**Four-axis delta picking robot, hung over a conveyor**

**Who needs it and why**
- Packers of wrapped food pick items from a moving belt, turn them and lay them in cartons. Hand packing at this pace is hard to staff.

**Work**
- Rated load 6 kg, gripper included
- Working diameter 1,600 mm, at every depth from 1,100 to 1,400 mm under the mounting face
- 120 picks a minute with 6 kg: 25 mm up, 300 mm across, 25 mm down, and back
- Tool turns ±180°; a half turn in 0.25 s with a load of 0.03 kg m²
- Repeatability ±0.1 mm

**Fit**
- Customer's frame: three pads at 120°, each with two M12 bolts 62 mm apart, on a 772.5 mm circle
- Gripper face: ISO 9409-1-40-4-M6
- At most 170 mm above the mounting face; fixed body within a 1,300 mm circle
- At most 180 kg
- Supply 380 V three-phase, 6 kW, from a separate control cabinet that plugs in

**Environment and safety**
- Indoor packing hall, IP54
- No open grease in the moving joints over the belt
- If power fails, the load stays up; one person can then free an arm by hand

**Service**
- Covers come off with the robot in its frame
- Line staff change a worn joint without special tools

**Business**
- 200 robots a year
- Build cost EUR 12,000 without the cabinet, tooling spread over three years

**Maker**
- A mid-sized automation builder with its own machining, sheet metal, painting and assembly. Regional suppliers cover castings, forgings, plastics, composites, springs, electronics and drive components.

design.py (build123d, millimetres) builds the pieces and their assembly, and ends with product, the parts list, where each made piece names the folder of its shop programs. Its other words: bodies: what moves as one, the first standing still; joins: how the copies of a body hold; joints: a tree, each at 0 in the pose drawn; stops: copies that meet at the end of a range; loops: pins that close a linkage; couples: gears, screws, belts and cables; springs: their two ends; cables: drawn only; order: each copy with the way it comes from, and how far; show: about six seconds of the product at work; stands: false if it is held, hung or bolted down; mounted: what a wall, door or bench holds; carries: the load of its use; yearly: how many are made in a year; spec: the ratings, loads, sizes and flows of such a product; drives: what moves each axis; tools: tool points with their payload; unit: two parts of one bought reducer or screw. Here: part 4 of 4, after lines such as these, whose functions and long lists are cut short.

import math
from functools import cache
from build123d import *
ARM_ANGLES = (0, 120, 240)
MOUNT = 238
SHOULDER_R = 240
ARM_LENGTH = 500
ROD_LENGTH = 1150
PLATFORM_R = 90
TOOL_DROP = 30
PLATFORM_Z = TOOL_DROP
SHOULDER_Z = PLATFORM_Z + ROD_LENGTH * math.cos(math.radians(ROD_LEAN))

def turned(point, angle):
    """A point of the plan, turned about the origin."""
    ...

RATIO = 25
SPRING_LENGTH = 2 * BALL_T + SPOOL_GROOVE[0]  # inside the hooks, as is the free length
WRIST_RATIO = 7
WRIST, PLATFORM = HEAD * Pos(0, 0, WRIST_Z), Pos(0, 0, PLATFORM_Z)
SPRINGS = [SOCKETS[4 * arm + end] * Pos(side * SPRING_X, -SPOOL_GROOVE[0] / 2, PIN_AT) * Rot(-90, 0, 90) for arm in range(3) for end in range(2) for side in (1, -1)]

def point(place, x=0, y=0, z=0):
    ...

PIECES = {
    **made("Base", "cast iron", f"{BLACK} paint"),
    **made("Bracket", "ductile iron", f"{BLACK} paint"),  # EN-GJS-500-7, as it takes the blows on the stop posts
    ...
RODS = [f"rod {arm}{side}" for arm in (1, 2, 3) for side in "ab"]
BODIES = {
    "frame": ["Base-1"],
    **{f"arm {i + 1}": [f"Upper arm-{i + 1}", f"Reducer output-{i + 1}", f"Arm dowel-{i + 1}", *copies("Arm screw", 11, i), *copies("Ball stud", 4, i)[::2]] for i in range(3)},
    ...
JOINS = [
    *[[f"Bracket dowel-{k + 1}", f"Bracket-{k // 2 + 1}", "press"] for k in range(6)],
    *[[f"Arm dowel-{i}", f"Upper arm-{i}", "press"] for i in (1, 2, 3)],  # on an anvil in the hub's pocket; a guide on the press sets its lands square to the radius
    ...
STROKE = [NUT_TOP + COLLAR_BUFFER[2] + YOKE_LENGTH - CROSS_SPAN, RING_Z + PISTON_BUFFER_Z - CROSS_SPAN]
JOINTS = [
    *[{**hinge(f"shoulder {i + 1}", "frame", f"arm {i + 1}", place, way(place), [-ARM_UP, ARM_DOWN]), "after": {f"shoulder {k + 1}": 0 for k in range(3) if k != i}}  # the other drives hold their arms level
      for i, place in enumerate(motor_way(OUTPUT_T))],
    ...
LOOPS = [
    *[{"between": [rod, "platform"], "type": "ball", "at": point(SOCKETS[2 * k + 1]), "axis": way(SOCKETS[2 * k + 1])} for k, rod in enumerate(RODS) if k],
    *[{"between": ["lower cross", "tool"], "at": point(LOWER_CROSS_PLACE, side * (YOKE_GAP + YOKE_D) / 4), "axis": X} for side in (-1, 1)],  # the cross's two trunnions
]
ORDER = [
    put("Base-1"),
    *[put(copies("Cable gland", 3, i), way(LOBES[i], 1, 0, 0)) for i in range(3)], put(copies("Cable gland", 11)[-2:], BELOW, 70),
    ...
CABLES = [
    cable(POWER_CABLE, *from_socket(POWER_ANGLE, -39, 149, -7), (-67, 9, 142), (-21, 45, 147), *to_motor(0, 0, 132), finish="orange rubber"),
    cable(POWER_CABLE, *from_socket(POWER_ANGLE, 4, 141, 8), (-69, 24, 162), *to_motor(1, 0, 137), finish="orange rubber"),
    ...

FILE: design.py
def arm_angles(x, y, depth):
    """The shoulders' angles that put the tool flange there, depth under the mounting face."""
    angles = {}
    for n, a in enumerate(ARM_ANGLES, 1):
        r, t = turned((x, y), -a)
        out, down = r + PLATFORM_R - SHOULDER_R, depth - MOUNT - TOOL_DROP
        span = math.hypot(out, down)
        fold = math.acos((ARM_LENGTH**2 + span**2 - ROD_LENGTH**2 + t**2) / (2 * ARM_LENGTH * span))
        angles[f"shoulder {n}"] = round(math.degrees(math.atan2(down, out) - fold), 1)
    return angles


def visit(x, y, depth, turn, seconds):
    return {"move": {**arm_angles(x, y, depth), "wrist": turn}, "seconds": seconds}


PICK, PLACE, PICK_DEPTH, LIFT = (-550, -150), (600, 100), 1420, 200
SHOW = [visit(*PICK, PICK_DEPTH - LIFT, -90, 0.9), visit(*PICK, PICK_DEPTH, -90, 0.5), visit(*PICK, PICK_DEPTH - LIFT, -90, 0.5),
        visit(*PLACE, PICK_DEPTH - LIFT, 120, 1.3), visit(*PLACE, PICK_DEPTH, 120, 0.5), visit(*PLACE, PICK_DEPTH - LIFT, 120, 0.5),
        visit(0, -400, PICK_DEPTH, 0, 1), visit(0, 0, SHOULDER_Z + MOUNT - PLATFORM_Z + TOOL_DROP, 0, 0.8)]

product = {
    "name": "Four-axis delta picking robot",
    "yearly": 200,
    "pieces": PIECES,
    "bodies": BODIES,
    "joins": JOINS,
    "joints": JOINTS,
    "loops": LOOPS,
    "stops": [{"joint": "telescope", "at": STROKE[0], "between": ["Inner yoke-1", "Collar buffer-1"]}, {"joint": "telescope", "at": STROKE[1], "between": ["Piston buffer-1", "Stop ring-1"]}],
    "couples": [
        *[{"follows": f"motor {i}", "drive": f"shoulder {i}", "ratio": RATIO, "between": [f"Reducer input-{i}", f"Reducer output-{i}"], "unit": True} for i in (1, 2, 3)],
        {"follows": "motor 4", "drive": "wrist", "ratio": WRIST_RATIO, "between": ["Wrist input-1", "Wrist output-1"], "unit": True},
    ],
    "springs": [{"copy": f"Spring-{k + 1}", "from": [RODS[k // 4 * 2], point(place)], "to": [RODS[k // 4 * 2 + 1], point(place, z=SPRING_LENGTH)]} for k, place in enumerate(SPRINGS)],
    "drives": [  # the servos' torque through their gearing; at the shoulders the amplifiers limit the peak to the reducers' rating
        *[{"joint": f"shoulder {i}", "by": [f"Servo stator-{i}", f"Servo rotor-{i}"], "rated": 270, "peak": 480, "speed": 720, "brake": True} for i in (1, 2, 3)],
        {"joint": "wrist", "by": ["Wrist servo-1", "Wrist rotor-1"], "rated": 8.4, "peak": 25, "speed": 2570},
    ],
    "tools": [{"on": "Spindle-1", "at": point(PLATFORM, z=-TOOL_DROP), "payload_kg": 6}],
    "cables": CABLES,
    "order": ORDER,
    "show": SHOW,
    "stands": False,
    "mounted": ["Base-1"],
    "carries": [{"on": ["Spindle-1"], "newtons": 140}],  # the greatest payload, 14 kg
    "spec": {"grams": 155000, "volts": 380, "watts": 6000, "ip": 54, "mates": [["Spindle-1", "PCD 40"], ["Spindle-1", "M6"], ["Base-1", "PCD 772.5"]],
             "loads": [*[{"joint": f"shoulder {i}", "newton_metres": 480} for i in (1, 2, 3)], {"joint": "wrist", "newton_metres": 25}]},
}
